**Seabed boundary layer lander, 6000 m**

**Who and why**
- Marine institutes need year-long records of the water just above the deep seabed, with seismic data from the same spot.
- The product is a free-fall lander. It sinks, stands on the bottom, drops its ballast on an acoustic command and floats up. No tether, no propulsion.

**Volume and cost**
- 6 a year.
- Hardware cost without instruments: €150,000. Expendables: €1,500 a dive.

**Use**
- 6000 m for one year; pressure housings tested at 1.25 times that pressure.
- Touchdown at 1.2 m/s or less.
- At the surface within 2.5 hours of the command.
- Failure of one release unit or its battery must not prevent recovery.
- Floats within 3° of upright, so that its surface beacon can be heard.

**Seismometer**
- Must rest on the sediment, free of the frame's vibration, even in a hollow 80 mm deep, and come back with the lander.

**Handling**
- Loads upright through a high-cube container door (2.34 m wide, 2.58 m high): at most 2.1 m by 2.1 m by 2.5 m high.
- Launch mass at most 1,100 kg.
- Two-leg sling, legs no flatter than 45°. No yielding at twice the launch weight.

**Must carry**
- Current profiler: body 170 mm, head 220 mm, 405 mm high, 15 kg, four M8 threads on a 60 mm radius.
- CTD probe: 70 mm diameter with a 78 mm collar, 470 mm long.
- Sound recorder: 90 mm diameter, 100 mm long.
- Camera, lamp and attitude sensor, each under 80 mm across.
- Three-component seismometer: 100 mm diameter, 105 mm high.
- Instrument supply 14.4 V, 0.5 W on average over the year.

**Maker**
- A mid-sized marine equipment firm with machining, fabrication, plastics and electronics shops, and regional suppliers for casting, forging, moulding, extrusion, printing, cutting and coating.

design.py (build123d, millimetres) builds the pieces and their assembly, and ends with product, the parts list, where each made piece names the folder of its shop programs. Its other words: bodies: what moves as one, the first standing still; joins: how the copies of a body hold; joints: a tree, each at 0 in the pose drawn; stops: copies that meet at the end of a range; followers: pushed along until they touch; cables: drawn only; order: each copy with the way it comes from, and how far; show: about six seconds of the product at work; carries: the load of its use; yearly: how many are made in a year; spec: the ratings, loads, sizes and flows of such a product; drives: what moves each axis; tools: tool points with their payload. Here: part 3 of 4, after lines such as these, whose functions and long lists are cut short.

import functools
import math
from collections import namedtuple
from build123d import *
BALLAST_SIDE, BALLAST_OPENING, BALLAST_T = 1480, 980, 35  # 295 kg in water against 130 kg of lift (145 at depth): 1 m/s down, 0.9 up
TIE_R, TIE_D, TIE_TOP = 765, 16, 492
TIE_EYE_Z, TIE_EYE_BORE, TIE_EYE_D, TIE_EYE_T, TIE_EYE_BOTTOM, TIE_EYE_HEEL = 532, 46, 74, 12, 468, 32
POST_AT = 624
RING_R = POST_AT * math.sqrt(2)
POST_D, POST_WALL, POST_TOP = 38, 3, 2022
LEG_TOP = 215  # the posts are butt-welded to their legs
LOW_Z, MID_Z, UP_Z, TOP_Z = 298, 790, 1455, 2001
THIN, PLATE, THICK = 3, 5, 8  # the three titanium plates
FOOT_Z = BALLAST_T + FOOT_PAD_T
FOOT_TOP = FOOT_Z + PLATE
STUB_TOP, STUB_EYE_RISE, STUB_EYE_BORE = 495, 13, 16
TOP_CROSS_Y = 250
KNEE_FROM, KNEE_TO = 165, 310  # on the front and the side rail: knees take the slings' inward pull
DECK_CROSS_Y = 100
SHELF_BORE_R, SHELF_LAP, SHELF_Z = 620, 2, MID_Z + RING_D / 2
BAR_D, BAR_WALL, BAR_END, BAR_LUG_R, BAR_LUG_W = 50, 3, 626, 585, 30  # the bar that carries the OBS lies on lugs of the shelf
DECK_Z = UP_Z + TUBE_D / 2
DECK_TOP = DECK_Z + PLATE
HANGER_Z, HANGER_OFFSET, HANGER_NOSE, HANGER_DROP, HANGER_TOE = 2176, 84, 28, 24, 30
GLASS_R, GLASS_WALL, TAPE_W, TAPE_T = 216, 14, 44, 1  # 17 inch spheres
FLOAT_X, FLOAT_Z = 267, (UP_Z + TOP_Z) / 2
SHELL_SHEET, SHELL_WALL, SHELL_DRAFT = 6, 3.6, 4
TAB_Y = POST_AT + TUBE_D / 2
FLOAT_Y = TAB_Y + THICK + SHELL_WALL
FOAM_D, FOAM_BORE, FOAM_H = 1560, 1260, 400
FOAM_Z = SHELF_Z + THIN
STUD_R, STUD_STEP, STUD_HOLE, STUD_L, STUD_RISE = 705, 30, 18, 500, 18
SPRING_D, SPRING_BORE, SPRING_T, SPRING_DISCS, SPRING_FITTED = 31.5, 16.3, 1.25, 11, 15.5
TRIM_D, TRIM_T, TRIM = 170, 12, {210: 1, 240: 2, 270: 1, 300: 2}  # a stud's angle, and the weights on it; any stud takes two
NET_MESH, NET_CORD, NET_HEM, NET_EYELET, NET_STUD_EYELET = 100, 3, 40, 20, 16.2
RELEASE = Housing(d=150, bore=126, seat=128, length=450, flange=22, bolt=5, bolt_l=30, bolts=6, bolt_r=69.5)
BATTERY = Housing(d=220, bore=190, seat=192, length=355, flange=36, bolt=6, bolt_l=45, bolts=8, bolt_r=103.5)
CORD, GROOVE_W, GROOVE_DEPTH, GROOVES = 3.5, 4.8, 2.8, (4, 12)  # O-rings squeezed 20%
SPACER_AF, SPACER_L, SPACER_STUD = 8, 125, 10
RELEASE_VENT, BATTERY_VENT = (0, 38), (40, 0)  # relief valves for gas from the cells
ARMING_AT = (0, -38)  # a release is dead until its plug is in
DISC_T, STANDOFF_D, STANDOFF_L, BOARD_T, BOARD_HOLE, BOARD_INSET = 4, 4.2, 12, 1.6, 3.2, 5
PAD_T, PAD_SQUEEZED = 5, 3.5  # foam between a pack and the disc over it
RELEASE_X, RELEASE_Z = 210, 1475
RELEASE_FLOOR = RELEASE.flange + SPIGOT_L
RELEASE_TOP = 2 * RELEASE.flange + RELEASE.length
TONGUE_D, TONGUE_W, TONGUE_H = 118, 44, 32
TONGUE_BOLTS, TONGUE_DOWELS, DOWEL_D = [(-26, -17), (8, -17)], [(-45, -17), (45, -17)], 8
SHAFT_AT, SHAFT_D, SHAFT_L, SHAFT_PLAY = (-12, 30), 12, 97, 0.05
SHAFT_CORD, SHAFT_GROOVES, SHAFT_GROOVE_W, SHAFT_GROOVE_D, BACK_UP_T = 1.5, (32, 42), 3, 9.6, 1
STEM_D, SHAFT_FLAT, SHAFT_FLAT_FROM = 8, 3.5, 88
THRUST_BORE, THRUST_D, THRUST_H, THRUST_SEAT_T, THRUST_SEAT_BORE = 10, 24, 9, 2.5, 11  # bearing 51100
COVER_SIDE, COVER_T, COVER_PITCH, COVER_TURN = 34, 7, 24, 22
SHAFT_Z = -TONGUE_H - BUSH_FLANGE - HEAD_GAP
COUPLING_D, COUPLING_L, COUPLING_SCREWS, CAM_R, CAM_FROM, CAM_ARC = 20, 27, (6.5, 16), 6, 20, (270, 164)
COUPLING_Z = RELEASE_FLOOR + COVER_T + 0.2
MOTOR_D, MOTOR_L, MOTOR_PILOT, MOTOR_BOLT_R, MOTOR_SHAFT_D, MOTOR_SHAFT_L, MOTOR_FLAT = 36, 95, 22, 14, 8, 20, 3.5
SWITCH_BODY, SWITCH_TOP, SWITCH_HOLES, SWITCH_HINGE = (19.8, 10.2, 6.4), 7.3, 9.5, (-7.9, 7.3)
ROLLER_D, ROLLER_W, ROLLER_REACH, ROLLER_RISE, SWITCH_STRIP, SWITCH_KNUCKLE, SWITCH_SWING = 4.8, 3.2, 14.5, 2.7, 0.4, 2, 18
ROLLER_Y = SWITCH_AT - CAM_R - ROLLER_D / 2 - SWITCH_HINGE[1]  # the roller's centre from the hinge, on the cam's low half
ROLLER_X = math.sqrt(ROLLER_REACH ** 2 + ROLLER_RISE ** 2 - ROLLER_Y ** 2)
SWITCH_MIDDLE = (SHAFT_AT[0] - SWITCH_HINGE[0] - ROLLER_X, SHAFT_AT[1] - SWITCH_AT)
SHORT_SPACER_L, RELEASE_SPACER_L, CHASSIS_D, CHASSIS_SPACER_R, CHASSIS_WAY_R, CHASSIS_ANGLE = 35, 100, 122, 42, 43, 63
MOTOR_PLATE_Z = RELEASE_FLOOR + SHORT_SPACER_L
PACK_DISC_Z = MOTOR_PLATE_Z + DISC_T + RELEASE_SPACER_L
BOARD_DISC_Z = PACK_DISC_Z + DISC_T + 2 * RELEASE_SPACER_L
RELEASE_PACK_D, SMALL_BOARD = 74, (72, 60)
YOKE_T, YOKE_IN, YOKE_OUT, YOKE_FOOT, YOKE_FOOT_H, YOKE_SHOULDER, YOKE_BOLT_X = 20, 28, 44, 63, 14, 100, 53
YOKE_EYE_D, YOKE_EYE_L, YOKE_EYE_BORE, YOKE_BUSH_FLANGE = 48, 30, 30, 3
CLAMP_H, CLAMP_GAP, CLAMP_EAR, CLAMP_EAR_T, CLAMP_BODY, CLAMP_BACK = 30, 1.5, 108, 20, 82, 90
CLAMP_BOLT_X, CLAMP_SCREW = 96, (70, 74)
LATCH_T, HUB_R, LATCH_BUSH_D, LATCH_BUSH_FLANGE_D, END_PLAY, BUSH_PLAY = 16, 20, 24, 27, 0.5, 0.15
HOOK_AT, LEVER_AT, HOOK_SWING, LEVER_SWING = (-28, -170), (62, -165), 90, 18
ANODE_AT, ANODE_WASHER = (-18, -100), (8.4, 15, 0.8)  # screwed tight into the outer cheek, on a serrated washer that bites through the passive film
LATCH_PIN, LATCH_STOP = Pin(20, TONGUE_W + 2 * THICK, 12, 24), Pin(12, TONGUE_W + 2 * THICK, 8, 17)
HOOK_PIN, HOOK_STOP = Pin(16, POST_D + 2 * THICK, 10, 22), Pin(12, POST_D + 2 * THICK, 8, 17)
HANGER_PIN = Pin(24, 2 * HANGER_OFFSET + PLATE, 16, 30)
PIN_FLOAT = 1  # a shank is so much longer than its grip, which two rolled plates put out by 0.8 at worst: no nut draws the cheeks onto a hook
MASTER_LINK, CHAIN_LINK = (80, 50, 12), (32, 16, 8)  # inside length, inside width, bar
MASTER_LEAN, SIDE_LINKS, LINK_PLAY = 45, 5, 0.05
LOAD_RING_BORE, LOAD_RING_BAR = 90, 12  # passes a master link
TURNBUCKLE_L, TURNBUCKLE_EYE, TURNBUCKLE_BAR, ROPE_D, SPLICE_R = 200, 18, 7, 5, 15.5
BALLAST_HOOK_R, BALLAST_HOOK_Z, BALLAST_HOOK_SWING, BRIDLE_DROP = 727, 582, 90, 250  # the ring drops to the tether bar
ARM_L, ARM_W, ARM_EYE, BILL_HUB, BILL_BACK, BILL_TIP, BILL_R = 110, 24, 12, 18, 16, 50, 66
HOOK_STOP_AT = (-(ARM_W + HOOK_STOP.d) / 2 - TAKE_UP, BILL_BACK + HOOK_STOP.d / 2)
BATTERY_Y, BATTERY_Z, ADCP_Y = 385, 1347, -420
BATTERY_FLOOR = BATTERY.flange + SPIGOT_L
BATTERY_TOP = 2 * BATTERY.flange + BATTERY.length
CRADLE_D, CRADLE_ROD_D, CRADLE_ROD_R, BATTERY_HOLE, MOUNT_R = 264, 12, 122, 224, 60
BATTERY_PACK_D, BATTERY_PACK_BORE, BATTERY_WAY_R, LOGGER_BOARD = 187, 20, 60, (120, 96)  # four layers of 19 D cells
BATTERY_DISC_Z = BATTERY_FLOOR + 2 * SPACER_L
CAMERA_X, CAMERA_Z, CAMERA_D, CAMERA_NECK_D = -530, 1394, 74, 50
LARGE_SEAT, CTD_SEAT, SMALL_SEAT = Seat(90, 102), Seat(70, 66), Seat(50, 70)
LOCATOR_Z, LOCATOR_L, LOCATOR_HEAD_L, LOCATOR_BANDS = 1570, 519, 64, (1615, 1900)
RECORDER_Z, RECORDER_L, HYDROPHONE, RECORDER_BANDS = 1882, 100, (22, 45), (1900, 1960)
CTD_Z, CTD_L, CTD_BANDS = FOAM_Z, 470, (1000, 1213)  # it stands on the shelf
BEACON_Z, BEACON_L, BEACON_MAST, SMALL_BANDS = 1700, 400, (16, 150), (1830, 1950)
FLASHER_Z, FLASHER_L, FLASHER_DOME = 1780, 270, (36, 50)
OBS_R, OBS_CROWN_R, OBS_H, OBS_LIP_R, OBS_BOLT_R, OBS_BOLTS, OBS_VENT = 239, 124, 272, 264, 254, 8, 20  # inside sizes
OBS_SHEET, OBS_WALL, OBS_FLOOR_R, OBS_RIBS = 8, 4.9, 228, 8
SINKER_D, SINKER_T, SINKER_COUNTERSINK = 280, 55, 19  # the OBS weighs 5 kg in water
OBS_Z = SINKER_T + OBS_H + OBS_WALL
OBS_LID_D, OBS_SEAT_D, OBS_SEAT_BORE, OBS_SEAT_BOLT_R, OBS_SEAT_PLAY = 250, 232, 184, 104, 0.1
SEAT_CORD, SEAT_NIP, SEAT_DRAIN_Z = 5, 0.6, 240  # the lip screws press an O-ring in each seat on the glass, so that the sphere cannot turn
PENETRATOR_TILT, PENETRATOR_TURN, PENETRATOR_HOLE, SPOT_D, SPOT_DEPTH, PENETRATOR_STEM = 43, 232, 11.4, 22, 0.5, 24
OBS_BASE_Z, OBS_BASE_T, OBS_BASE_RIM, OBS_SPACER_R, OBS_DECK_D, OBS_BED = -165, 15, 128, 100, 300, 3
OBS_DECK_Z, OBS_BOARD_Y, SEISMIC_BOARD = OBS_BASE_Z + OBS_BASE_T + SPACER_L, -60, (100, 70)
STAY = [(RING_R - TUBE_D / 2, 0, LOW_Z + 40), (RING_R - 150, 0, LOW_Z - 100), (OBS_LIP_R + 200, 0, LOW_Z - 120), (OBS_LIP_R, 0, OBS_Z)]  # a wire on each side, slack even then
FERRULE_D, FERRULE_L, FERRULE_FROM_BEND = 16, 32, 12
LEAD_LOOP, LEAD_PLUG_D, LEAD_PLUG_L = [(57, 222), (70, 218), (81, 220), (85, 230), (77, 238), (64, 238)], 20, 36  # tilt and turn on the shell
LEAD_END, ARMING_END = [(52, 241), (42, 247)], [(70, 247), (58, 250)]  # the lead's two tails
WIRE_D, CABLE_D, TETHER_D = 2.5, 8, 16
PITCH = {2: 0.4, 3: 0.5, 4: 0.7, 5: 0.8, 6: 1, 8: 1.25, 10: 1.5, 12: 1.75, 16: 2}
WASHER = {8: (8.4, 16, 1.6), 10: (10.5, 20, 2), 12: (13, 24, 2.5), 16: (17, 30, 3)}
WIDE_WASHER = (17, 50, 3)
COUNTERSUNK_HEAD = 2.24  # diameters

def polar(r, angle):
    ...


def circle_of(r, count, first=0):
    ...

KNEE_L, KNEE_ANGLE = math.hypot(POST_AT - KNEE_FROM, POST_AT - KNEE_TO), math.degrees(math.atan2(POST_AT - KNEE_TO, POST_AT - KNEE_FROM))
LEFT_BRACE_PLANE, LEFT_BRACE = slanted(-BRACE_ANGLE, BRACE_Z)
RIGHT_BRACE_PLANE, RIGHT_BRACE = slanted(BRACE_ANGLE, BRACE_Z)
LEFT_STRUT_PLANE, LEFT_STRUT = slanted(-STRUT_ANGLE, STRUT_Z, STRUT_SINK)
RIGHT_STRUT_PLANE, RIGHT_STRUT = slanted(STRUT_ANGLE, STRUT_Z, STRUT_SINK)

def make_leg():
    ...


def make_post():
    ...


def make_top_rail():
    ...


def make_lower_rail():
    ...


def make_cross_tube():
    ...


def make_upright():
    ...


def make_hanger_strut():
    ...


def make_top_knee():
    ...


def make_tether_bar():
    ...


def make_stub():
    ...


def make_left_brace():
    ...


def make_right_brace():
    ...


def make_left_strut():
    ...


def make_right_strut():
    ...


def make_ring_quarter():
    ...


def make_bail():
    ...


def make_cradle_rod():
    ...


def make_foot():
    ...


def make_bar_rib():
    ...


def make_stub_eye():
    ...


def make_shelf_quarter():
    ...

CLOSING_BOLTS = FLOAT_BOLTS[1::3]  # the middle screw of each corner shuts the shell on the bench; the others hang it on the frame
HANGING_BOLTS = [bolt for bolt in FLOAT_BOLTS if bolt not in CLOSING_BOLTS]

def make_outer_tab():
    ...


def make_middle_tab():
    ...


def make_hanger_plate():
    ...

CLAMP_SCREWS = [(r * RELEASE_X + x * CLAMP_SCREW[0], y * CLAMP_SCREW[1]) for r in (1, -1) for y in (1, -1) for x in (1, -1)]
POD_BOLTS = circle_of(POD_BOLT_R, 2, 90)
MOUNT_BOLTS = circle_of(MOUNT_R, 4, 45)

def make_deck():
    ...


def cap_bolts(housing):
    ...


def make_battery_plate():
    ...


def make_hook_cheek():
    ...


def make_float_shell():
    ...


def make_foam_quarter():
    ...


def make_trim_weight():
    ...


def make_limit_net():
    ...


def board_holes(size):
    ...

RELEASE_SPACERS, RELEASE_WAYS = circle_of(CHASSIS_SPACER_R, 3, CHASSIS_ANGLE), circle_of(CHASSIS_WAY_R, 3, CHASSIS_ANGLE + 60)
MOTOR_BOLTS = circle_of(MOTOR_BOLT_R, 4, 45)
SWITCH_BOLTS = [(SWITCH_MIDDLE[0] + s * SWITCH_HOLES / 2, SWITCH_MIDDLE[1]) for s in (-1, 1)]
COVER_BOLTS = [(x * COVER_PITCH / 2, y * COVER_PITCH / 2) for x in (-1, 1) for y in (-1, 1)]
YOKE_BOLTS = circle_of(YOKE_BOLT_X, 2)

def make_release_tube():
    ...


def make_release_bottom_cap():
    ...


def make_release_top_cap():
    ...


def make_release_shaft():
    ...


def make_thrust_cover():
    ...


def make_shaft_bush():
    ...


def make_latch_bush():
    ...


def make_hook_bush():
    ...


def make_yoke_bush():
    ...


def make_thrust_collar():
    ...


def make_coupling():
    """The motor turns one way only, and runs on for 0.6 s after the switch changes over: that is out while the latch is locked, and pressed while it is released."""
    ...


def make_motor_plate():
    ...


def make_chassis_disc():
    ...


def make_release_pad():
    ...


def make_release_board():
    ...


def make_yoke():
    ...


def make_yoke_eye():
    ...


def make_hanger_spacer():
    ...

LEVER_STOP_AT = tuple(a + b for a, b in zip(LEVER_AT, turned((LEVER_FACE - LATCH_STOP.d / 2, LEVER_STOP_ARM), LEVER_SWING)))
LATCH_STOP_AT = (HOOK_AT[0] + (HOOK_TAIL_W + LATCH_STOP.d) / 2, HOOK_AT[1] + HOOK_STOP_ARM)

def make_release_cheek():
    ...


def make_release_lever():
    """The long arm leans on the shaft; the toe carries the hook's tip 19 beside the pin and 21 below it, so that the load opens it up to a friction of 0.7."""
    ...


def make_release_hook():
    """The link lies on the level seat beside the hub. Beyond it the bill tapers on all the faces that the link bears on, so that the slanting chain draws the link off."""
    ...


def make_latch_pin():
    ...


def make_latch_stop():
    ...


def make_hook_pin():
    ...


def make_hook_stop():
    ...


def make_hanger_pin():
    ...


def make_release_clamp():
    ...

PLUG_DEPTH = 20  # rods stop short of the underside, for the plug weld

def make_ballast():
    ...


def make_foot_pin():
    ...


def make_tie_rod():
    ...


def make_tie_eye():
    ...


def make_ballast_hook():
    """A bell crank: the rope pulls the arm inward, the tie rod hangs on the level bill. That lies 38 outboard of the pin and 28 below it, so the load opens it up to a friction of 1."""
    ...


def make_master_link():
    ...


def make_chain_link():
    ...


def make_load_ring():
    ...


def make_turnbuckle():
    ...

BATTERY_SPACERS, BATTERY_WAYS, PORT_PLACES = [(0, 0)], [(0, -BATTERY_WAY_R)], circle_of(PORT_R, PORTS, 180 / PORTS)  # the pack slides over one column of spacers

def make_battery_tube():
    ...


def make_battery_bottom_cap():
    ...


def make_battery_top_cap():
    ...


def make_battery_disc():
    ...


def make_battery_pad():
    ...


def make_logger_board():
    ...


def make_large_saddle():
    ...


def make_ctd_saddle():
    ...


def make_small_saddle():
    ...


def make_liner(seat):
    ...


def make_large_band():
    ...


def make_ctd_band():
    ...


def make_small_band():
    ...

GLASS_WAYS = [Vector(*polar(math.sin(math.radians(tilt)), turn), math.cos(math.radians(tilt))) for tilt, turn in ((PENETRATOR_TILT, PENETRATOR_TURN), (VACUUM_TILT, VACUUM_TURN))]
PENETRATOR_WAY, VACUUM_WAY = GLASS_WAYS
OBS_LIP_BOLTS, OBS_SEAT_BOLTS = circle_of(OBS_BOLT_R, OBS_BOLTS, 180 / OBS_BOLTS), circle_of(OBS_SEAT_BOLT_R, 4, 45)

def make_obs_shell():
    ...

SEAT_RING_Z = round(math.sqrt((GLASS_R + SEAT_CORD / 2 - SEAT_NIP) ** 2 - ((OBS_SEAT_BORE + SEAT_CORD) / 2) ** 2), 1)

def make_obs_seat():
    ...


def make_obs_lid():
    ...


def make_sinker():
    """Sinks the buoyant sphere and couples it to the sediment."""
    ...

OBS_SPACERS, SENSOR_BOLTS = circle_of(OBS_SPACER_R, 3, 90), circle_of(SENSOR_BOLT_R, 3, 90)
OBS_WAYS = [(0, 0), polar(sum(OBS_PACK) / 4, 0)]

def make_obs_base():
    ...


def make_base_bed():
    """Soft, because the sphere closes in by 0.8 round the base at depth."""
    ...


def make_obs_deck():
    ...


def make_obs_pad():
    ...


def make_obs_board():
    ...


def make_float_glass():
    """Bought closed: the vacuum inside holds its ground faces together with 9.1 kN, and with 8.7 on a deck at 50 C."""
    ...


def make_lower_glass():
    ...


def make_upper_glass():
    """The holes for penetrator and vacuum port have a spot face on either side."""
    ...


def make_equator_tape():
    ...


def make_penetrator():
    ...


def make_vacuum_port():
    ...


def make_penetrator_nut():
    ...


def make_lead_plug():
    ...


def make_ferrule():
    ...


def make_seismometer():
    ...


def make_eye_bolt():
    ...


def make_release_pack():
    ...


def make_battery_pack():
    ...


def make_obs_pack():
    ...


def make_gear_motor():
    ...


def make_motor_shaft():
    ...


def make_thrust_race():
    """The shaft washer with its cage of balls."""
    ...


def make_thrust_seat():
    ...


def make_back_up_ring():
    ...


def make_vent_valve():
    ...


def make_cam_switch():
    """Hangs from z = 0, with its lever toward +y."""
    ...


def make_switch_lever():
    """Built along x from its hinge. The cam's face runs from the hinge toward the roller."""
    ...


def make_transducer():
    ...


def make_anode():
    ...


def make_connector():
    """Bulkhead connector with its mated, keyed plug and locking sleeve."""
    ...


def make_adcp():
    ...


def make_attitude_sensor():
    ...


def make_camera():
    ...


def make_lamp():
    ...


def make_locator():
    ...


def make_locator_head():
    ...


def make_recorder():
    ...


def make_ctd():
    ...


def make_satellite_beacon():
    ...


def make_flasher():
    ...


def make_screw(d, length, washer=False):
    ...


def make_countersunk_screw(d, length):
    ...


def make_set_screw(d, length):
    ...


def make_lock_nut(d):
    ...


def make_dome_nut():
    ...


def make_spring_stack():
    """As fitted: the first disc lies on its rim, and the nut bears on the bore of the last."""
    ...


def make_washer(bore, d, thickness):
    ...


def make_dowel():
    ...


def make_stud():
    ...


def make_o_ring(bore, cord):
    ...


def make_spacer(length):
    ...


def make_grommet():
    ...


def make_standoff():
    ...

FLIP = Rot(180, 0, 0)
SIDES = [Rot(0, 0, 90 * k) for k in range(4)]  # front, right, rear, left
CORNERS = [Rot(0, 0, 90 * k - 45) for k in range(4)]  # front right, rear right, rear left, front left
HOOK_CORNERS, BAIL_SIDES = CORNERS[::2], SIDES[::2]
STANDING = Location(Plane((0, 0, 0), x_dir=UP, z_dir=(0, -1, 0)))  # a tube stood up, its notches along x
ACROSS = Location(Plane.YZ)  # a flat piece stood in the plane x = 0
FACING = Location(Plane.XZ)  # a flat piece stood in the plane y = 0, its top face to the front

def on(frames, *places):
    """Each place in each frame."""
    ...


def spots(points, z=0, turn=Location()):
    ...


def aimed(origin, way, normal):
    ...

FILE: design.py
# Floats: z points outward. The side floats are turned a quarter.
BAYS = on(SIDES, *(Pos(x, 0, FLOAT_Z) * FACING for x in (-FLOAT_X, FLOAT_X)))
FLOATS = [bay * Pos(0, 0, FLOAT_Y) * Rot(0, 0, 90 * (k // 2 % 2)) for k, bay in enumerate(BAYS)]
OUTER_TABS = [bay * Pos(0, 0, TAB_Y) * place for k, bay in enumerate(BAYS) for place in on([Rot(0, 0, 0 if k % 2 else 180)], Location(), Pos(0, 0, THICK) * FLIP)]

# Releases: the right one, and the left one turned half round.
RELEASES = [side * Pos(RELEASE_X, 0, RELEASE_Z) for side in BAIL_SIDES]
RELEASE_LID = Pos(0, 0, RELEASE_TOP) * FLIP
SHAFTS, LATCHES, HANGERS = on(RELEASES, Pos(*SHAFT_AT)), on(RELEASES, ACROSS), on(RELEASES, Pos(0, 0, HANGER_Z - RELEASE_Z) * ACROSS)
COVERS = on(SHAFTS, Pos(0, 0, RELEASE_FLOOR) * Rot(0, 0, COVER_TURN))
SWITCHES = on(RELEASES, Pos(*SWITCH_MIDDLE, MOTOR_PLATE_Z))
SWITCH_HINGES = on(SWITCHES, Pos(*SWITCH_HINGE, -SWITCH_BODY[2] / 2))
CHEEK_FACE, BRACKET_FACE, HANGER_FACE = LATCH_PIN.grip / 2, HOOK_PIN.grip / 2, HANGER_PIN.grip / 2
CLAMPS = on(BAIL_SIDES, *(Pos(RELEASE_X, 0, DECK_TOP) * side for side in BAIL_SIDES))
CLAMP_TAILS = on(CLAMPS[::2], *(Pos(x * CLAMP_BOLT_X, -CLAMP_GAP - CLAMP_EAR_T, CLAMP_H / 2) * Rot(90, 0, 0) for x in (-1, 1)))
BRACKETS = on(HOOK_CORNERS, Pos(BALLAST_HOOK_R, 0, BALLAST_HOOK_Z) * FACING)


def head_at(point, face):
    """A pin or screw whose head lies on this face; the pin's shank runs toward z = 0."""
    return Pos(*point, face) * (FLIP if face > 0 else Location())


def tail_at(point, face, lift=0):
    return head_at(point, face) * Pos(0, 0, 2 * abs(face) + PIN_FLOAT + lift)


def bushes(*points):
    return [head_at(point, s * LATCH_T / 2) for point in points for s in (1, -1)]


def o_rings(housing):
    return [Pos(0, 0, housing.flange + g + GROOVE_W / 2) for g in GROOVES]


# Bridle: a master link on each hook, the chain in a V between them, the load ring on its middle link.
LEAN = Vector(-math.sin(math.radians(MASTER_LEAN)), 0, -math.cos(math.radians(MASTER_LEAN)))
HOOK_CORNER = Vector(RELEASE_X + LATCH_T / 2, 0, RELEASE_Z + HOOK_AT[1])
MASTER_CENTRE = HOOK_CORNER + LEAN * (MASTER_LINK[0] / 2 - LINK_PLAY)
MASTER_BOW = MASTER_CENTRE + LEAN * (MASTER_LINK[0] - MASTER_LINK[1]) / 2
LINK_STEP = CHAIN_LINK[0] - LINK_PLAY
CHAIN_RUN = MASTER_LINK[1] / 2 + SIDE_LINKS * LINK_STEP
CHAIN_SAG = math.acos((MASTER_BOW.X - (CHAIN_LINK[0] - CHAIN_LINK[2]) / 2) / (CHAIN_RUN - CHAIN_LINK[2] / 2))
CHAIN_WAY = Vector(-math.cos(CHAIN_SAG), 0, -math.sin(CHAIN_SAG))
CHAIN_Z = (MASTER_BOW + CHAIN_WAY * (CHAIN_RUN - CHAIN_LINK[2] / 2)).Z
SIDE_CHAIN = [aimed(MASTER_BOW + CHAIN_WAY * (MASTER_LINK[1] / 2 + (k + 0.5) * LINK_STEP - LINK_PLAY), CHAIN_WAY, (0, 1, 0) if k % 2 else CHAIN_WAY.cross(Vector(0, 1, 0))) for k in range(SIDE_LINKS)]

LOAD_RING_Z = CHAIN_Z + CHAIN_LINK[1] / 2 + CHAIN_LINK[2] - LOAD_RING_BORE / 2 + LINK_PLAY
ARM_TIP = Vector(*polar(BALLAST_HOOK_R, -45), BALLAST_HOOK_Z + ARM_L)
PULL = (ARM_TIP - Vector(0, 0, LOAD_RING_Z)).normalized()
RING_SPOKE = Vector(0, PULL.Y, PULL.Z).normalized()
TURNBUCKLE_START = Vector(0, 0, LOAD_RING_Z) + RING_SPOKE * (LOAD_RING_BORE + LOAD_RING_BAR) / 2 + PULL * ((TURNBUCKLE_EYE - LOAD_RING_BAR) / 2 - 4 * LINK_PLAY)
TURNBUCKLE_END = TURNBUCKLE_START + PULL * (TURNBUCKLE_L + TURNBUCKLE_EYE / 2)

HOUSING = Pos(0, BATTERY_Y, BATTERY_Z)
HOUSING_LID = HOUSING * Pos(0, 0, BATTERY_TOP) * FLIP
OBS = Pos(0, 0, OBS_Z)
OBS_TOP = OBS_H + OBS_WALL


def over_shell(tilt, turn, lift=CABLE_D):
    r = OBS_R + OBS_WALL + lift
    return (*polar(r * math.sin(math.radians(tilt)), turn), r * math.cos(math.radians(tilt)))


def toward(start, end, by):
    """On the line from start to end, so far along it; z points along the line."""
    return Location(Plane(start, z_dir=Vector(end) - Vector(start)).offset(by))


LEAD_TAIL, ARMING_TAIL = ([over_shell(*at, LEAD_PLUG_D / 2 + 2) for at in end] for end in (LEAD_END, ARMING_END))

# Posts that carry an instrument: x points from the post to it.
RECORDER_POST, FLASHER_POST, BEACON_POST, LOCATOR_POST = on(CORNERS, Pos(RING_R, 0) * Rot(0, 0, 180))
CTD_POST = Pos(POST_AT, -POST_AT) * Rot(0, 0, 180)
LARGE_STRAPS = [LOCATOR_POST * Pos(0, 0, z) for z in LOCATOR_BANDS] + [RECORDER_POST * Pos(0, 0, z) for z in RECORDER_BANDS]
CTD_STRAPS = [CTD_POST * Pos(0, 0, z) for z in CTD_BANDS]
SMALL_STRAPS = on([BEACON_POST, FLASHER_POST], *(Pos(0, 0, z) for z in SMALL_BANDS))
STUD_ANGLES = [(240 + angle) % 360 for angle in range(0, 360, STUD_STEP)]  # from the front quarter on
STUDS = [polar(STUD_R, angle) for angle in STUD_ANGLES]
TRIM_PLACES = [(angle, layer) for angle, count in TRIM.items() for layer in range(count)]
WASHER_Z = SHELF_Z - NET_CORD - WIDE_WASHER[2]
SPRING_SEATS = [Pos(*at, WASHER_Z - TRIM.get(angle, 0) * TRIM_T) * FLIP for angle, at in zip(STUD_ANGLES, STUDS)]
PODS = (CAMERA_X, -CAMERA_X)

BALLAST_AT = {
    "Ballast": [Location()],
    "Foot pin": on(CORNERS, Pos(RING_R, 0, BALLAST_T)),
    "Tie rod": on(HOOK_CORNERS, Pos(TIE_R, 0, BALLAST_T - PLUG_DEPTH)),
    "Tie eye": on(HOOK_CORNERS, Pos(TIE_R - TIE_EYE_T / 2, 0, TIE_EYE_Z) * ACROSS),
}
FRAME_AT = {
    "Foot": on(CORNERS, Pos(RING_R, 0, FOOT_Z)),
    "Leg": on(CORNERS, Pos(RING_R, 0, FOOT_TOP) * STANDING),
    "Post": on(CORNERS, Pos(RING_R, 0, LEG_TOP) * STANDING),
    "Ring quarter": [Pos(0, 0, z) * side * Rot(0, 0, -135) for z in (LOW_Z, MID_Z, UP_Z) for side in SIDES],
    "Left strut": on(CORNERS, Location(LEFT_STRUT_PLANE)),
    "Right strut": on(CORNERS, Location(RIGHT_STRUT_PLANE)),
    "Left brace": on(CORNERS, Location(LEFT_BRACE_PLANE)),
    "Right brace": on(CORNERS, Location(RIGHT_BRACE_PLANE)),
    "Stub": on(SIDES, Pos(0, -RING_R, LOW_Z) * STANDING),
    "Stub eye": on(SIDES, Pos(-THICK / 2, -RING_R, STUB_TOP) * ACROSS),
    "Hook cheek": on(BRACKETS, Pos(0, 0, POST_D / 2), Pos(0, 0, -BRACKET_FACE)),
    "Shelf quarter": on(SIDES, Pos(0, 0, SHELF_Z) * Rot(0, 0, -135)),
    "Bar rib": on(CORNERS[1::2], Pos(0, THICK / 2, SHELF_Z) * FACING),
    "Tether bar": [Pos(0, 0, FOAM_Z + BAR_D / 2) * Rot(0, 0, 45)],
    "Lower rail": on(SIDES, Pos(0, -POST_AT, UP_Z)),
    "Top rail": on(SIDES, Pos(0, -POST_AT, TOP_Z)),
    "Cross tube": [Pos(0, s * y, z) for y, z in ((DECK_CROSS_Y, UP_Z), (TOP_CROSS_Y, TOP_Z)) for s in (-1, 1)],
    "Upright": on(SIDES, Pos(0, -POST_AT, UP_Z) * STANDING),
    "Deck": [Pos(0, 0, DECK_Z)],
    "Cradle rod": on([HOUSING], *spots(circle_of(CRADLE_ROD_R, 4, 45))),
    "Battery plate": [HOUSING * Pos(0, 0, -THICK)],
    "Hanger strut": on(BAIL_SIDES, Pos(POST_AT, 0, TOP_Z) * Rot(0, 0, 180)),
    "Hanger plate": on(BAIL_SIDES, *(Pos(RELEASE_X + s * HANGER_OFFSET - PLATE / 2, 0, TOP_Z) * ACROSS for s in (1, -1))),
    "Bail": on(BAIL_SIDES, Pos(0, -POST_AT, TOP_Z)),
    "Top knee": on(BAIL_SIDES, *(Pos(0, -POST_AT, TOP_Z) * Rot(0, turn, 0) * Pos(KNEE_FROM, 0) * Rot(0, 0, KNEE_ANGLE) for turn in (0, 180))),
    "Outer tab": OUTER_TABS,
    "Middle tab": on(on(SIDES, Pos(0, -TAB_Y, FLOAT_Z) * FACING), Location(), Rot(0, 0, 180)),
}
FITTINGS_AT = {
    "Float shell": on(FLOATS, FLIP, Location()),
    "Float glass": FLOATS,
    "Float tape": FLOATS,
    "Float screw": on(FLOATS, *spots(HANGING_BOLTS, SHELL_WALL)),
    "Closing screw": on(FLOATS, *spots(CLOSING_BOLTS, SHELL_WALL)),
    "Closing nut": on(FLOATS, *spots(CLOSING_BOLTS, -SHELL_WALL, FLIP)),
    "Foam quarter": on(SIDES, Pos(0, 0, FOAM_Z) * Rot(0, 0, -135)),
    "Limit net": [Pos(0, 0, SHELF_Z - NET_CORD)],
    "Foam stud": spots(STUDS, FOAM_Z + FOAM_H + WIDE_WASHER[2] + STUD_RISE),
    "Wide washer": spots(STUDS, FOAM_Z + FOAM_H) + spots(STUDS, SHELF_Z - NET_CORD, FLIP),
    "Dome nut": spots(STUDS, FOAM_Z + FOAM_H + WIDE_WASHER[2]),
    "Trim weight": [Pos(*polar(STUD_R, angle), WASHER_Z - layer * TRIM_T) * FLIP for angle, layer in TRIM_PLACES],
    "Spring stack": SPRING_SEATS,
    "Stud nut": on(SPRING_SEATS, Pos(0, 0, SPRING_FITTED)),
    "Hanger pin": on(HANGERS, head_at((0, 0), -HANGER_FACE)),
    "Hanger spacer": on(HANGERS, *(head_at((0, 0), s * (HANGER_OFFSET - PLATE / 2 - END_PLAY / 2)) for s in (1, -1))),
    "Hanger washer": on(HANGERS, tail_at((0, 0), -HANGER_FACE)),
    "Hanger nut": on(HANGERS, tail_at((0, 0), -HANGER_FACE, WASHER[16][2])),
    "Release clamp": CLAMPS,
    "Clamp screw": spots(CLAMP_SCREWS, DECK_TOP + CLAMP_H),
    "Deck nut": spots(CLAMP_SCREWS, DECK_Z, FLIP),
    "Clamp bolt": on(CLAMPS[::2], *(Pos(x * CLAMP_BOLT_X, CLAMP_GAP + CLAMP_EAR_T, CLAMP_H / 2) * Rot(-90, 0, 0) for x in (-1, 1))),
    "Clamp washer": CLAMP_TAILS,
    "Clamp nut": on(CLAMP_TAILS, Pos(0, 0, WASHER[8][2])),
    "Hook pin": on(BRACKETS, head_at((0, 0), BRACKET_FACE)),
    "Hook washer": on(BRACKETS, tail_at((0, 0), BRACKET_FACE)),
    "Hook nut": on(BRACKETS, tail_at((0, 0), BRACKET_FACE, WASHER[10][2])),
    "Hook stop": on(BRACKETS, head_at(HOOK_STOP_AT, -BRACKET_FACE)),
    "Hook stop washer": on(BRACKETS, tail_at(HOOK_STOP_AT, -BRACKET_FACE)),
    "Hook stop nut": on(BRACKETS, tail_at(HOOK_STOP_AT, -BRACKET_FACE, WASHER[8][2])),
    "ADCP": [Pos(0, ADCP_Y, DECK_TOP)],
    "ADCP screw": on([Pos(0, ADCP_Y)], *spots(MOUNT_BOLTS, DECK_Z, FLIP)),
    "Attitude sensor": [Pos(0, 0, DECK_TOP)],
    "Camera": [Pos(CAMERA_X, 0, DECK_Z)],
    "Lamp": [Pos(-CAMERA_X, 0, DECK_Z)],
    "Pod screw": spots(POD_BOLTS, DECK_Z, FLIP) + on([Pos(x, 0) for x in PODS], *spots(POD_BOLTS, DECK_TOP)),
    "Locator": [LOCATOR_POST * Pos(LARGE_SEAT.offset, 0, LOCATOR_Z)],
    "Locator head": [LOCATOR_POST * Pos(LARGE_SEAT.offset, 0, LOCATOR_Z + LOCATOR_L)],
    "Recorder": [RECORDER_POST * Pos(LARGE_SEAT.offset, 0, RECORDER_Z)],
    "CTD": [CTD_POST * Pos(CTD_SEAT.offset, 0, CTD_Z)],
    "Satellite beacon": [BEACON_POST * Pos(SMALL_SEAT.offset, 0, BEACON_Z)],
    "Flasher": [FLASHER_POST * Pos(SMALL_SEAT.offset, 0, FLASHER_Z)],
    "Large saddle": LARGE_STRAPS, "Large band": LARGE_STRAPS, "Large liner": LARGE_STRAPS,
    "CTD saddle": CTD_STRAPS, "CTD band": CTD_STRAPS, "CTD liner": CTD_STRAPS,
    "Small saddle": SMALL_STRAPS, "Small band": SMALL_STRAPS, "Small liner": SMALL_STRAPS,
    "Ferrule": on(BAIL_SIDES, *(toward(*ends, FERRULE_FROM_BEND) for ends in (STAY[1:3], STAY[2:0:-1]))),
}
RELEASE_AT = {
    "Release bottom cap": RELEASES,
    "Release tube": on(RELEASES, Pos(0, 0, RELEASE.flange)),
    "Release top cap": on(RELEASES, RELEASE_LID),
    "Release seal": on(on(RELEASES, Location(), RELEASE_LID), *o_rings(RELEASE)),
    "Release screw": on(on(RELEASES, Location(), RELEASE_LID), *spots(cap_bolts(RELEASE), 0, FLIP)),
    "Shaft bush": on(SHAFTS, Pos(0, 0, -TONGUE_H)),
    "Thrust seat": on(SHAFTS, Pos(0, 0, RELEASE_FLOOR - THRUST_SEAT_T)),
    "Thrust cover": COVERS,
    "Cover screw": on(COVERS, *spots(COVER_BOLTS, COVER_T)),
    "Short spacer": on(RELEASES, *spots(RELEASE_SPACERS, RELEASE_FLOOR)),
    "Motor plate": on(RELEASES, Pos(0, 0, MOTOR_PLATE_Z)),
    "Gear motor": on(SHAFTS, Pos(0, 0, MOTOR_PLATE_Z + DISC_T)),
    "Motor screw": on(SHAFTS, *spots(MOTOR_BOLTS, MOTOR_PLATE_Z, FLIP)),
    "Cam switch": SWITCHES,
    "Switch screw": on(RELEASES, *spots(SWITCH_BOLTS, MOTOR_PLATE_Z - SWITCH_BODY[2], FLIP)),
    "Release spacer": on(RELEASES, *(place for z in (MOTOR_PLATE_Z, PACK_DISC_Z, PACK_DISC_Z + RELEASE_SPACER_L) for place in spots(RELEASE_SPACERS, z + DISC_T))),
    "Chassis disc": on(RELEASES, Pos(0, 0, PACK_DISC_Z), Pos(0, 0, BOARD_DISC_Z)),
    "Release pack": on(RELEASES, Pos(0, 0, PACK_DISC_Z + DISC_T)),
    "Release pad": on(RELEASES, Pos(0, 0, BOARD_DISC_Z - PAD_T)),
    "Release grommet": on(RELEASES, *spots(RELEASE_WAYS[1:], MOTOR_PLATE_Z), *spots(RELEASE_WAYS, PACK_DISC_Z), *spots(RELEASE_WAYS, BOARD_DISC_Z)),
    "Chassis screw": on(RELEASES, *spots(RELEASE_SPACERS, BOARD_DISC_Z + DISC_T)),
    "Release standoff": on(RELEASES, *spots(board_holes(SMALL_BOARD), BOARD_DISC_Z)),
    "Release board": on(RELEASES, Pos(0, 0, BOARD_DISC_Z + STANDOFF_L)),
    "Release board screw": on(RELEASES, *spots(board_holes(SMALL_BOARD), BOARD_DISC_Z + STANDOFF_L + BOARD_T)),
    "Transducer": on(RELEASES, Pos(0, 0, RELEASE_TOP)),
    "Release vent": on(RELEASES, RELEASE_LID * Pos(*RELEASE_VENT) * FLIP),
    "Arming plug": on(RELEASES, RELEASE_LID * Pos(*ARMING_AT) * FLIP),
    "Yoke": on(RELEASES, Pos(0, YOKE_T / 2, RELEASE_TOP) * FACING),
    "Yoke eye": on(HANGERS, Pos(0, 0, -YOKE_EYE_L / 2)),
    "Yoke bush": on(HANGERS, *(head_at((0, 0), s * YOKE_EYE_L / 2) for s in (1, -1))),
    "Yoke screw": on(RELEASES, *spots(YOKE_BOLTS, RELEASE_TOP + YOKE_FOOT_H)),
    "Release cheek": on(LATCHES, Pos(0, 0, TONGUE_W / 2), Pos(0, 0, -CHEEK_FACE)),
    "Cheek dowel": on(LATCHES, *spots(TONGUE_DOWELS, -CHEEK_FACE)),
    "Cheek bolt": on(LATCHES, *spots(TONGUE_BOLTS, CHEEK_FACE)),
    "Cheek nut": on(LATCHES, *spots(TONGUE_BOLTS, -CHEEK_FACE, FLIP)),
    "Latch pin": on(LATCHES, head_at(HOOK_AT, CHEEK_FACE), head_at(LEVER_AT, CHEEK_FACE)),
    "Latch washer": on(LATCHES, tail_at(HOOK_AT, CHEEK_FACE), tail_at(LEVER_AT, CHEEK_FACE)),
    "Latch nut": on(LATCHES, *(tail_at(at, CHEEK_FACE, WASHER[12][2]) for at in (HOOK_AT, LEVER_AT))),
    "Latch stop": on(LATCHES, head_at(LATCH_STOP_AT, CHEEK_FACE), head_at(LEVER_STOP_AT, CHEEK_FACE)),
    "Latch stop washer": on(LATCHES, tail_at(LATCH_STOP_AT, CHEEK_FACE), tail_at(LEVER_STOP_AT, CHEEK_FACE)),
    "Latch stop nut": on(LATCHES, *(tail_at(at, CHEEK_FACE, WASHER[8][2]) for at in (LATCH_STOP_AT, LEVER_STOP_AT))),
    "Anode washer": on(LATCHES, Pos(*ANODE_AT, CHEEK_FACE)),
    "Anode": on(LATCHES, Pos(*ANODE_AT, CHEEK_FACE + ANODE_WASHER[2])),
}
SHAFT_PARTS_AT = {
    "Release shaft": on(SHAFTS, Pos(0, 0, SHAFT_Z)),
    "Shaft seal": on(SHAFTS, *(Pos(0, 0, SHAFT_Z + z + (SHAFT_GROOVE_W - BACK_UP_T) / 2) for z in SHAFT_GROOVES)),
    "Back up ring": on(SHAFTS, *(Pos(0, 0, SHAFT_Z + z + SHAFT_GROOVE_W - BACK_UP_T) for z in SHAFT_GROOVES)),
    "Thrust collar": on(SHAFTS, Pos(0, 0, RELEASE_FLOOR - THRUST_H)),
    "Thrust race": on(SHAFTS, Pos(0, 0, RELEASE_FLOOR - THRUST_H)),
    "Coupling": on(SHAFTS, Pos(0, 0, COUPLING_Z)),
    "Set screw": on(SHAFTS, *(Pos(flat + 6, 0, COUPLING_Z + z) * Rot(0, 90, 0) for flat, z in zip((SHAFT_FLAT, MOTOR_FLAT), COUPLING_SCREWS))),
    "Motor shaft": RELEASE_AT["Gear motor"],
}
MOVING_AT = {
    "Switch lever": on(SWITCH_HINGES, Rot(0, 0, math.degrees(math.atan2(ROLLER_Y, ROLLER_X) - math.atan2(ROLLER_RISE, ROLLER_REACH)))),
    "Release hook": on(LATCHES, Pos(*HOOK_AT, -LATCH_T / 2)),
    "Release lever": on(LATCHES, Pos(*LEVER_AT, -LATCH_T / 2)),
    "Latch bush": on(LATCHES, *bushes(HOOK_AT, LEVER_AT)),
    "Ballast hook": on(BRACKETS, Pos(0, 0, -LATCH_T / 2)),
    "Hook bush": on(BRACKETS, *bushes((0, 0))),
}
BRIDLE_AT = {
    "Master link": on(BAIL_SIDES, aimed(MASTER_CENTRE, LEAN, (0, 1, 0))),
    "Chain link": on(BAIL_SIDES, *SIDE_CHAIN) + [Pos(0, 0, CHAIN_Z) * FACING],
    "Load ring": [Pos(0, 0, LOAD_RING_Z) * ACROSS],
    "Turnbuckle": on(BAIL_SIDES, aimed(TURNBUCKLE_START, PULL, RING_SPOKE.cross(Vector(1, 0, 0)))),
}
BATTERY_AT = {
    "Battery bottom cap": [HOUSING],
    "Battery tube": [HOUSING * Pos(0, 0, BATTERY.flange)],
    "Battery top cap": [HOUSING_LID],
    "Battery seal": on([HOUSING, HOUSING_LID], *o_rings(BATTERY)),
    "Battery screw": on([HOUSING, HOUSING_LID], *spots(cap_bolts(BATTERY), 0, FLIP)),
    "Battery spacer": on([HOUSING], *(place for k in range(2) for place in spots(BATTERY_SPACERS, BATTERY_FLOOR + k * SPACER_L))),
    "Battery pack": [HOUSING * Pos(0, 0, BATTERY_FLOOR)],
    "Battery disc": [HOUSING * Pos(0, 0, BATTERY_DISC_Z)],
    "Battery pad": [HOUSING * Pos(0, 0, BATTERY_DISC_Z - PAD_T)],
    "Battery grommet": on([HOUSING], *spots(BATTERY_WAYS, BATTERY_DISC_Z)),
    "Disc screw": on([HOUSING], *spots(BATTERY_SPACERS, BATTERY_DISC_Z + DISC_T)),
    "Logger standoff": on([HOUSING], *spots(board_holes(LOGGER_BOARD), BATTERY_DISC_Z)),
    "Logger board": [HOUSING * Pos(0, 0, BATTERY_DISC_Z + STANDOFF_L)],
    "Logger screw": on([HOUSING], *spots(board_holes(LOGGER_BOARD), BATTERY_DISC_Z + STANDOFF_L + BOARD_T)),
    "Connector": on([HOUSING], *spots(PORT_PLACES, BATTERY_TOP)),
    "Battery vent": [HOUSING_LID * Pos(*BATTERY_VENT) * FLIP],
    "Cradle screw": on([HOUSING], *spots(MOUNT_BOLTS, -THICK, FLIP)),
}
OBS_BOARD = OBS * Pos(0, OBS_BOARD_Y, OBS_DECK_Z)
OBS_AT = {
    "Sinker": [Location()],
    "OBS shell": on([OBS], FLIP, Location()),
    "OBS seat": on([OBS], FLIP, Location()),
    "Seat ring": on(on([OBS], FLIP, Location()), Pos(0, 0, SEAT_RING_Z)),
    "Sinker screw": spots(OBS_SEAT_BOLTS, (SINKER_COUNTERSINK - 8 * COUNTERSUNK_HEAD) / 2, FLIP),
    "OBS lid": [OBS * Pos(0, 0, OBS_TOP)],
    "Lid screw": on([OBS], *spots(OBS_SEAT_BOLTS, OBS_TOP + PLATE)),
    "Eye bolt": [OBS * Pos(0, 0, OBS_TOP + PLATE)],
    "Eye nut": [OBS * Pos(0, 0, OBS_TOP) * FLIP],
    "Lip screw": on([OBS], *spots(OBS_LIP_BOLTS, OBS_WALL)),
    "Lip nut": on([OBS], *spots(OBS_LIP_BOLTS, -OBS_WALL, FLIP)),
    "Lower glass": [OBS * FLIP],
    "Upper glass": [OBS],
    "Equator tape": [OBS],
    "Penetrator": [OBS * Location(Plane(PENETRATOR_WAY * (GLASS_R - SPOT_DEPTH), z_dir=PENETRATOR_WAY))],
    "Vacuum port": [OBS * Location(Plane(VACUUM_WAY * (GLASS_R - SPOT_DEPTH), z_dir=VACUUM_WAY))],
    "Penetrator nut": [OBS * Location(Plane(outward * (GLASS_R - GLASS_WALL), z_dir=-outward)) for outward in GLASS_WAYS],
    "Lead plug": [OBS * toward(*LEAD_TAIL[::-1], LEAD_PLUG_L / 2) * FLIP],
    "OBS arming plug": [OBS * toward(*ARMING_TAIL[::-1], LEAD_PLUG_L / 2) * FLIP],
    "OBS base": [OBS],
    "Base bed": [OBS],
    "Seismometer": [OBS * Pos(0, 0, OBS_BASE_Z + OBS_BASE_T)],
    "Sensor screw": on([OBS], *spots(SENSOR_BOLTS, OBS_BASE_Z, FLIP)),
    "OBS pack": [OBS * Pos(0, 0, OBS_BASE_Z + OBS_BASE_T)],
    "OBS spacer": on([OBS], *spots(OBS_SPACERS, OBS_BASE_Z + OBS_BASE_T)),
    "OBS deck": [OBS * Pos(0, 0, OBS_DECK_Z)],
    "OBS pad": [OBS * Pos(0, 0, OBS_DECK_Z - PAD_T)],
    "OBS grommet": on([OBS], *spots(OBS_WAYS, OBS_DECK_Z)),
    "OBS deck screw": on([OBS], *spots(OBS_SPACERS, OBS_DECK_Z + DISC_T)),
    "OBS standoff": on([OBS_BOARD], *spots(board_holes(SEISMIC_BOARD))),
    "OBS board": [OBS_BOARD * Pos(0, 0, STANDOFF_L)],
    "OBS board screw": on([OBS_BOARD], *spots(board_holes(SEISMIC_BOARD), STANDOFF_L + BOARD_T)),
}
AT = BALLAST_AT | FRAME_AT | FITTINGS_AT | RELEASE_AT | SHAFT_PARTS_AT | MOVING_AT | BRIDLE_AT | BATTERY_AT | OBS_AT


def placed(name, piece):
    return [place * piece for place in AT[name]]


if __name__ == "__main__":
    assembly = Compound(children=[
        *placed("Ballast", make_ballast()),  # Ballast
        *placed("Foot pin", make_foot_pin()),  # Foot pin
        *placed("Tie rod", make_tie_rod()),  # Tie rod
        *placed("Tie eye", make_tie_eye()),  # Tie eye
        *placed("Foot", make_foot()),  # Foot
        *placed("Leg", make_leg()),  # Leg
        *placed("Post", make_post()),  # Post
        *placed("Ring quarter", make_ring_quarter()),  # Ring quarter
        *placed("Left strut", make_left_strut()),  # Left strut
        *placed("Right strut", make_right_strut()),  # Right strut
        *placed("Left brace", make_left_brace()),  # Left brace
        *placed("Right brace", make_right_brace()),  # Right brace
        *placed("Stub", make_stub()),  # Stub
        *placed("Stub eye", make_stub_eye()),  # Stub eye
        *placed("Hook cheek", make_hook_cheek()),  # Hook cheek
        *placed("Shelf quarter", make_shelf_quarter()),  # Shelf quarter
        *placed("Bar rib", make_bar_rib()),  # Bar rib
        *placed("Tether bar", make_tether_bar()),  # Tether bar
        *placed("Lower rail", make_lower_rail()),  # Lower rail
        *placed("Top rail", make_top_rail()),  # Top rail
        *placed("Cross tube", make_cross_tube()),  # Cross tube
        *placed("Upright", make_upright()),  # Upright
        *placed("Deck", make_deck()),  # Deck
        *placed("Cradle rod", make_cradle_rod()),  # Cradle rod
        *placed("Battery plate", make_battery_plate()),  # Battery plate
        *placed("Hanger strut", make_hanger_strut()),  # Hanger strut
        *placed("Hanger plate", make_hanger_plate()),  # Hanger plate
        *placed("Bail", make_bail()),  # Bail
        *placed("Top knee", make_top_knee()),  # Top knee
        *placed("Outer tab", make_outer_tab()),  # Outer tab
        *placed("Middle tab", make_middle_tab()),  # Middle tab
        *placed("Float shell", make_float_shell()),  # Float shell
        *placed("Float glass", make_float_glass()),  # Float glass
        *placed("Float tape", make_equator_tape()),  # Float tape
        *placed("Float screw", make_screw(8, 20, washer=True)),  # Float screw
        *placed("Closing screw", make_screw(8, 20, washer=True)),  # Closing screw
        *placed("Closing nut", make_lock_nut(8)),  # Closing nut
        *placed("Foam quarter", make_foam_quarter()),  # Foam quarter
        *placed("Limit net", make_limit_net()),  # Limit net
        *placed("Foam stud", make_stud()),  # Foam stud
        *placed("Wide washer", make_washer(*WIDE_WASHER)),  # Wide washer
        *placed("Dome nut", make_dome_nut()),  # Dome nut
        *placed("Trim weight", make_trim_weight()),  # Trim weight
        *placed("Spring stack", make_spring_stack()),  # Spring stack
        *placed("Stud nut", make_lock_nut(16)),  # Stud nut
        *placed("Hanger pin", make_hanger_pin()),  # Hanger pin
        *placed("Hanger spacer", make_hanger_spacer()),  # Hanger spacer
        *placed("Hanger washer", make_washer(*WASHER[16])),  # Hanger washer
        *placed("Hanger nut", make_lock_nut(16)),  # Hanger nut
        *placed("Release clamp", make_release_clamp()),  # Release clamp
        *placed("Clamp screw", make_screw(8, 50, washer=True)),  # Clamp screw

        *placed("Deck nut", make_lock_nut(8)),  # Deck nut
        *placed("Clamp bolt", make_screw(8, 60, washer=True)),  # Clamp bolt
        *placed("Clamp washer", make_washer(*WASHER[8])),  # Clamp washer
        *placed("Clamp nut", make_lock_nut(8)),  # Clamp nut
        *placed("Hook pin", make_hook_pin()),  # Hook pin
        *placed("Hook washer", make_washer(*WASHER[10])),  # Hook washer
        *placed("Hook nut", make_lock_nut(10)),  # Hook nut
        *placed("Hook stop", make_hook_stop()),  # Hook stop
        *placed("Hook stop washer", make_washer(*WASHER[8])),  # Hook stop washer
        *placed("Hook stop nut", make_lock_nut(8)),  # Hook stop nut
        *placed("ADCP", make_adcp()),  # ADCP
        *placed("ADCP screw", make_screw(8, 20)),  # ADCP screw
        *placed("Attitude sensor", make_attitude_sensor()),  # Attitude sensor
        *placed("Camera", make_camera()),  # Camera
        *placed("Lamp", make_lamp()),  # Lamp
        *placed("Pod screw", make_screw(5, 12)),  # Pod screw
        *placed("Locator", make_locator()),  # Locator
        *placed("Locator head", make_locator_head()),  # Locator head
        *placed("Recorder", make_recorder()),  # Recorder
        *placed("CTD", make_ctd()),  # CTD
        *placed("Satellite beacon", make_satellite_beacon()),  # Satellite beacon
        *placed("Flasher", make_flasher()),  # Flasher
        *placed("Large saddle", make_large_saddle()),  # Large saddle
        *placed("Large band", make_large_band()),  # Large band
        *placed("Large liner", make_liner(LARGE_SEAT)),  # Large liner
        *placed("CTD saddle", make_ctd_saddle()),  # CTD saddle
        *placed("CTD band", make_ctd_band()),  # CTD band
        *placed("CTD liner", make_liner(CTD_SEAT)),  # CTD liner
        *placed("Small saddle", make_small_saddle()),  # Small saddle
        *placed("Small band", make_small_band()),  # Small band
        *placed("Small liner", make_liner(SMALL_SEAT)),  # Small liner
        *placed("Ferrule", make_ferrule()),  # Ferrule
        *placed("Release bottom cap", make_release_bottom_cap()),  # Release bottom cap
        *placed("Release tube", make_release_tube()),  # Release tube
        *placed("Release top cap", make_release_top_cap()),  # Release top cap
        *placed("Release seal", make_o_ring(122, CORD)),  # Release seal
        *placed("Release screw", make_screw(RELEASE.bolt, RELEASE.bolt_l)),  # Release screw
        *placed("Shaft bush", make_shaft_bush()),  # Shaft bush
        *placed("Thrust seat", make_thrust_seat()),  # Thrust seat
        *placed("Thrust cover", make_thrust_cover()),  # Thrust cover
        *placed("Cover screw", make_screw(5, 16)),  # Cover screw
        *placed("Short spacer", make_spacer(SHORT_SPACER_L)),  # Short spacer
        *placed("Motor plate", make_motor_plate()),  # Motor plate
        *placed("Gear motor", make_gear_motor()),  # Gear motor
        *placed("Motor screw", make_screw(3, 8)),  # Motor screw
        *placed("Cam switch", make_cam_switch()),  # Cam switch
        *placed("Switch screw", make_screw(2, 10)),  # Switch screw
        *placed("Release spacer", make_spacer(RELEASE_SPACER_L)),  # Release spacer
        *placed("Chassis disc", make_chassis_disc()),  # Chassis disc
        *placed("Release pack", make_release_pack()),  # Release pack
        *placed("Release pad", make_release_pad()),  # Release pad
        *placed("Release grommet", make_grommet()),  # Release grommet
        *placed("Chassis screw", make_screw(5, 12)),  # Chassis screw
        *placed("Release standoff", make_standoff()),  # Release standoff
        *placed("Release board", make_release_board()),  # Release board
        *placed("Release board screw", make_screw(3, 8)),  # Release board screw
        *placed("Transducer", make_transducer()),  # Transducer
        *placed("Release vent", make_vent_valve()),  # Release vent
        *placed("Arming plug", make_connector()),  # Arming plug
        *placed("Yoke", make_yoke()),  # Yoke
        *placed("Yoke eye", make_yoke_eye()),  # Yoke eye
        *placed("Yoke bush", make_yoke_bush()),  # Yoke bush
        *placed("Yoke screw", make_screw(8, 25)),  # Yoke screw
        *placed("Release cheek", make_release_cheek()),  # Release cheek
        *placed("Cheek dowel", make_dowel()),  # Cheek dowel
        *placed("Cheek bolt", make_screw(12, 80)),  # Cheek bolt
        *placed("Cheek nut", make_lock_nut(12)),  # Cheek nut
        *placed("Latch pin", make_latch_pin()),  # Latch pin
        *placed("Latch washer", make_washer(*WASHER[12])),  # Latch washer
        *placed("Latch nut", make_lock_nut(12)),  # Latch nut
        *placed("Latch stop", make_latch_stop()),  # Latch stop
        *placed("Latch stop washer", make_washer(*WASHER[8])),  # Latch stop washer
        *placed("Latch stop nut", make_lock_nut(8)),  # Latch stop nut
        *placed("Anode washer", make_washer(*ANODE_WASHER)),  # Anode washer
        *placed("Anode", make_anode()),  # Anode
        *placed("Release shaft", make_release_shaft()),  # Release shaft
        *placed("Shaft seal", make_o_ring(9.5, SHAFT_CORD)),  # Shaft seal
        *placed("Back up ring", make_back_up_ring()),  # Back up ring
        *placed("Thrust collar", make_thrust_collar()),  # Thrust collar
        *placed("Thrust race", make_thrust_race()),  # Thrust race
        *placed("Coupling", make_coupling()),  # Coupling
        *placed("Set screw", make_set_screw(5, 6)),  # Set screw
        *placed("Motor shaft", make_motor_shaft()),  # Motor shaft
        *placed("Switch lever", make_switch_lever()),  # Switch lever
        *placed("Release hook", make_release_hook()),  # Release hook
        *placed("Release lever", make_release_lever()),  # Release lever
        *placed("Latch bush", make_latch_bush()),  # Latch bush
        *placed("Ballast hook", make_ballast_hook()),  # Ballast hook
        *placed("Hook bush", make_hook_bush()),  # Hook bush
        *placed("Master link", make_master_link()),  # Master link
        *placed("Chain link", make_chain_link()),  # Chain link
        *placed("Load ring", make_load_ring()),  # Load ring
        *placed("Turnbuckle", make_turnbuckle()),  # Turnbuckle
        *placed("Battery bottom cap", make_battery_bottom_cap()),  # Battery bottom cap
        *placed("Battery tube", make_battery_tube()),  # Battery tube
        *placed("Battery top cap", make_battery_top_cap()),  # Battery top cap
        *placed("Battery seal", make_o_ring(186, CORD)),  # Battery seal
        *placed("Battery screw", make_screw(BATTERY.bolt, BATTERY.bolt_l)),  # Battery screw
        *placed("Battery spacer", make_spacer(SPACER_L)),  # Battery spacer
        *placed("Battery pack", make_battery_pack()),  # Battery pack
        *placed("Battery disc", make_battery_disc()),  # Battery disc
        *placed("Battery pad", make_battery_pad()),  # Battery pad
        *placed("Battery grommet", make_grommet()),  # Battery grommet
        *placed("Disc screw", make_screw(5, 12)),  # Disc screw
        *placed("Logger standoff", make_standoff()),  # Logger standoff
        *placed("Logger board", make_logger_board()),  # Logger board
        *placed("Logger screw", make_screw(3, 8)),  # Logger screw
        *placed("Connector", make_connector()),  # Connector
        *placed("Battery vent", make_vent_valve()),  # Battery vent
        *placed("Cradle screw", make_screw(8, 20)),  # Cradle screw
        *placed("Sinker", make_sinker()),  # Sinker
        *placed("OBS shell", make_obs_shell()),  # OBS shell
        *placed("OBS seat", make_obs_seat()),  # OBS seat
        *placed("Seat ring", make_o_ring(OBS_SEAT_BORE, SEAT_CORD)),  # Seat ring
        *placed("Sinker screw", make_countersunk_screw(8, 80)),  # Sinker screw
        *placed("OBS lid", make_obs_lid()),  # OBS lid
        *placed("Lid screw", make_screw(8, 30)),  # Lid screw
        *placed("Eye bolt", make_eye_bolt()),  # Eye bolt
        *placed("Eye nut", make_lock_nut(12)),  # Eye nut
        *placed("Lip screw", make_screw(6, 20)),  # Lip screw
        *placed("Lip nut", make_lock_nut(6)),  # Lip nut
        *placed("Lower glass", make_lower_glass()),  # Lower glass
        *placed("Upper glass", make_upper_glass()),  # Upper glass
        *placed("Equator tape", make_equator_tape()),  # Equator tape
        *placed("Penetrator", make_penetrator()),  # Penetrator
        *placed("Vacuum port", make_vacuum_port()),  # Vacuum port
        *placed("Penetrator nut", make_penetrator_nut()),  # Penetrator nut
        *placed("Lead plug", make_lead_plug()),  # Lead plug
        *placed("OBS arming plug", make_lead_plug()),  # OBS arming plug
        *placed("OBS base", make_obs_base()),  # OBS base
        *placed("Base bed", make_base_bed()),  # Base bed
        *placed("Seismometer", make_seismometer()),  # Seismometer
        *placed("Sensor screw", make_screw(5, 25)),  # Sensor screw
        *placed("OBS pack", make_obs_pack()),  # OBS pack
        *placed("OBS spacer", make_spacer(SPACER_L)),  # OBS spacer
        *placed("OBS deck", make_obs_deck()),  # OBS deck
        *placed("OBS pad", make_obs_pad()),  # OBS pad
        *placed("OBS grommet", make_grommet()),  # OBS grommet
        *placed("OBS deck screw", make_screw(5, 12)),  # OBS deck screw
        *placed("OBS standoff", make_standoff()),  # OBS standoff
        *placed("OBS board", make_obs_board()),  # OBS board
        *placed("OBS board screw", make_screw(3, 8)),  # OBS board screw
    ])

# ================================================================ the product
TITANIUM, STAINLESS, STEEL, ALUMINIUM, ACETAL = "titanium grade 2", "stainless steel 316", "mild steel S235", "aluminium 6061-T6", "acetal (POM)"
ORANGE, BLACK, DARK = "#d9432a plastic", "black plastic", "#34322f paint"


def copies(name, *numbers):
    return [f"{name}-{k}" for k in numbers or range(1, len(AT[name]) + 1)]


def share(name, k, among=2):
    """The copies that belong to the k-th of several like units."""
    each = len(AT[name]) // among
    return copies(name, *range(k * each + 1, (k + 1) * each + 1))


def every(*groups):
    return [copy for group in groups for name in group for copy in copies(name)]


def point(place, *at):
    return [round(v, 3) for v in (place * Pos(*at)).position]


def way(place, *direction):
    return [round(v, 4) for v in ((place * Pos(*direction)).position - place.position).normalized()]


def thread(male, d, start, end, pitch=None):
    return {"male": male, "d": d, "pitch": pitch or PITCH[d], "from": list(start), "to": list(end)}


def tapped_holes(d, places, depth):
    return [thread(False, d, (*at, 0), (*at, depth)) for at in places]


def made(material, *names, **more):
    return {name: {"folder": name.lower().replace(" ", "_"), "material": material, **more} for name in names}


def unit(title, material, finish, grams=None, **more):
    return {"bought": title, "material": material, "finish": finish, **({"grams": grams} if grams else {}), **more}


def washer_screw(length):
    return unit(f"socket screw M8 x {length} A4 with captive washer", STAINLESS, "stainless steel", threads=[thread(True, 8, (0, 0, 0), (0, 0, WASHER[8][2] - length))])


def spacer(length):
    return unit(f"hexagon spacer M5 x {length}, male and female", ALUMINIUM, "aluminium",
                threads=[thread(True, 5, (0, 0, 0), (0, 0, -SPACER_STUD)), thread(False, 5, (0, 0, length), (0, 0, length - SPACER_STUD - 2))])
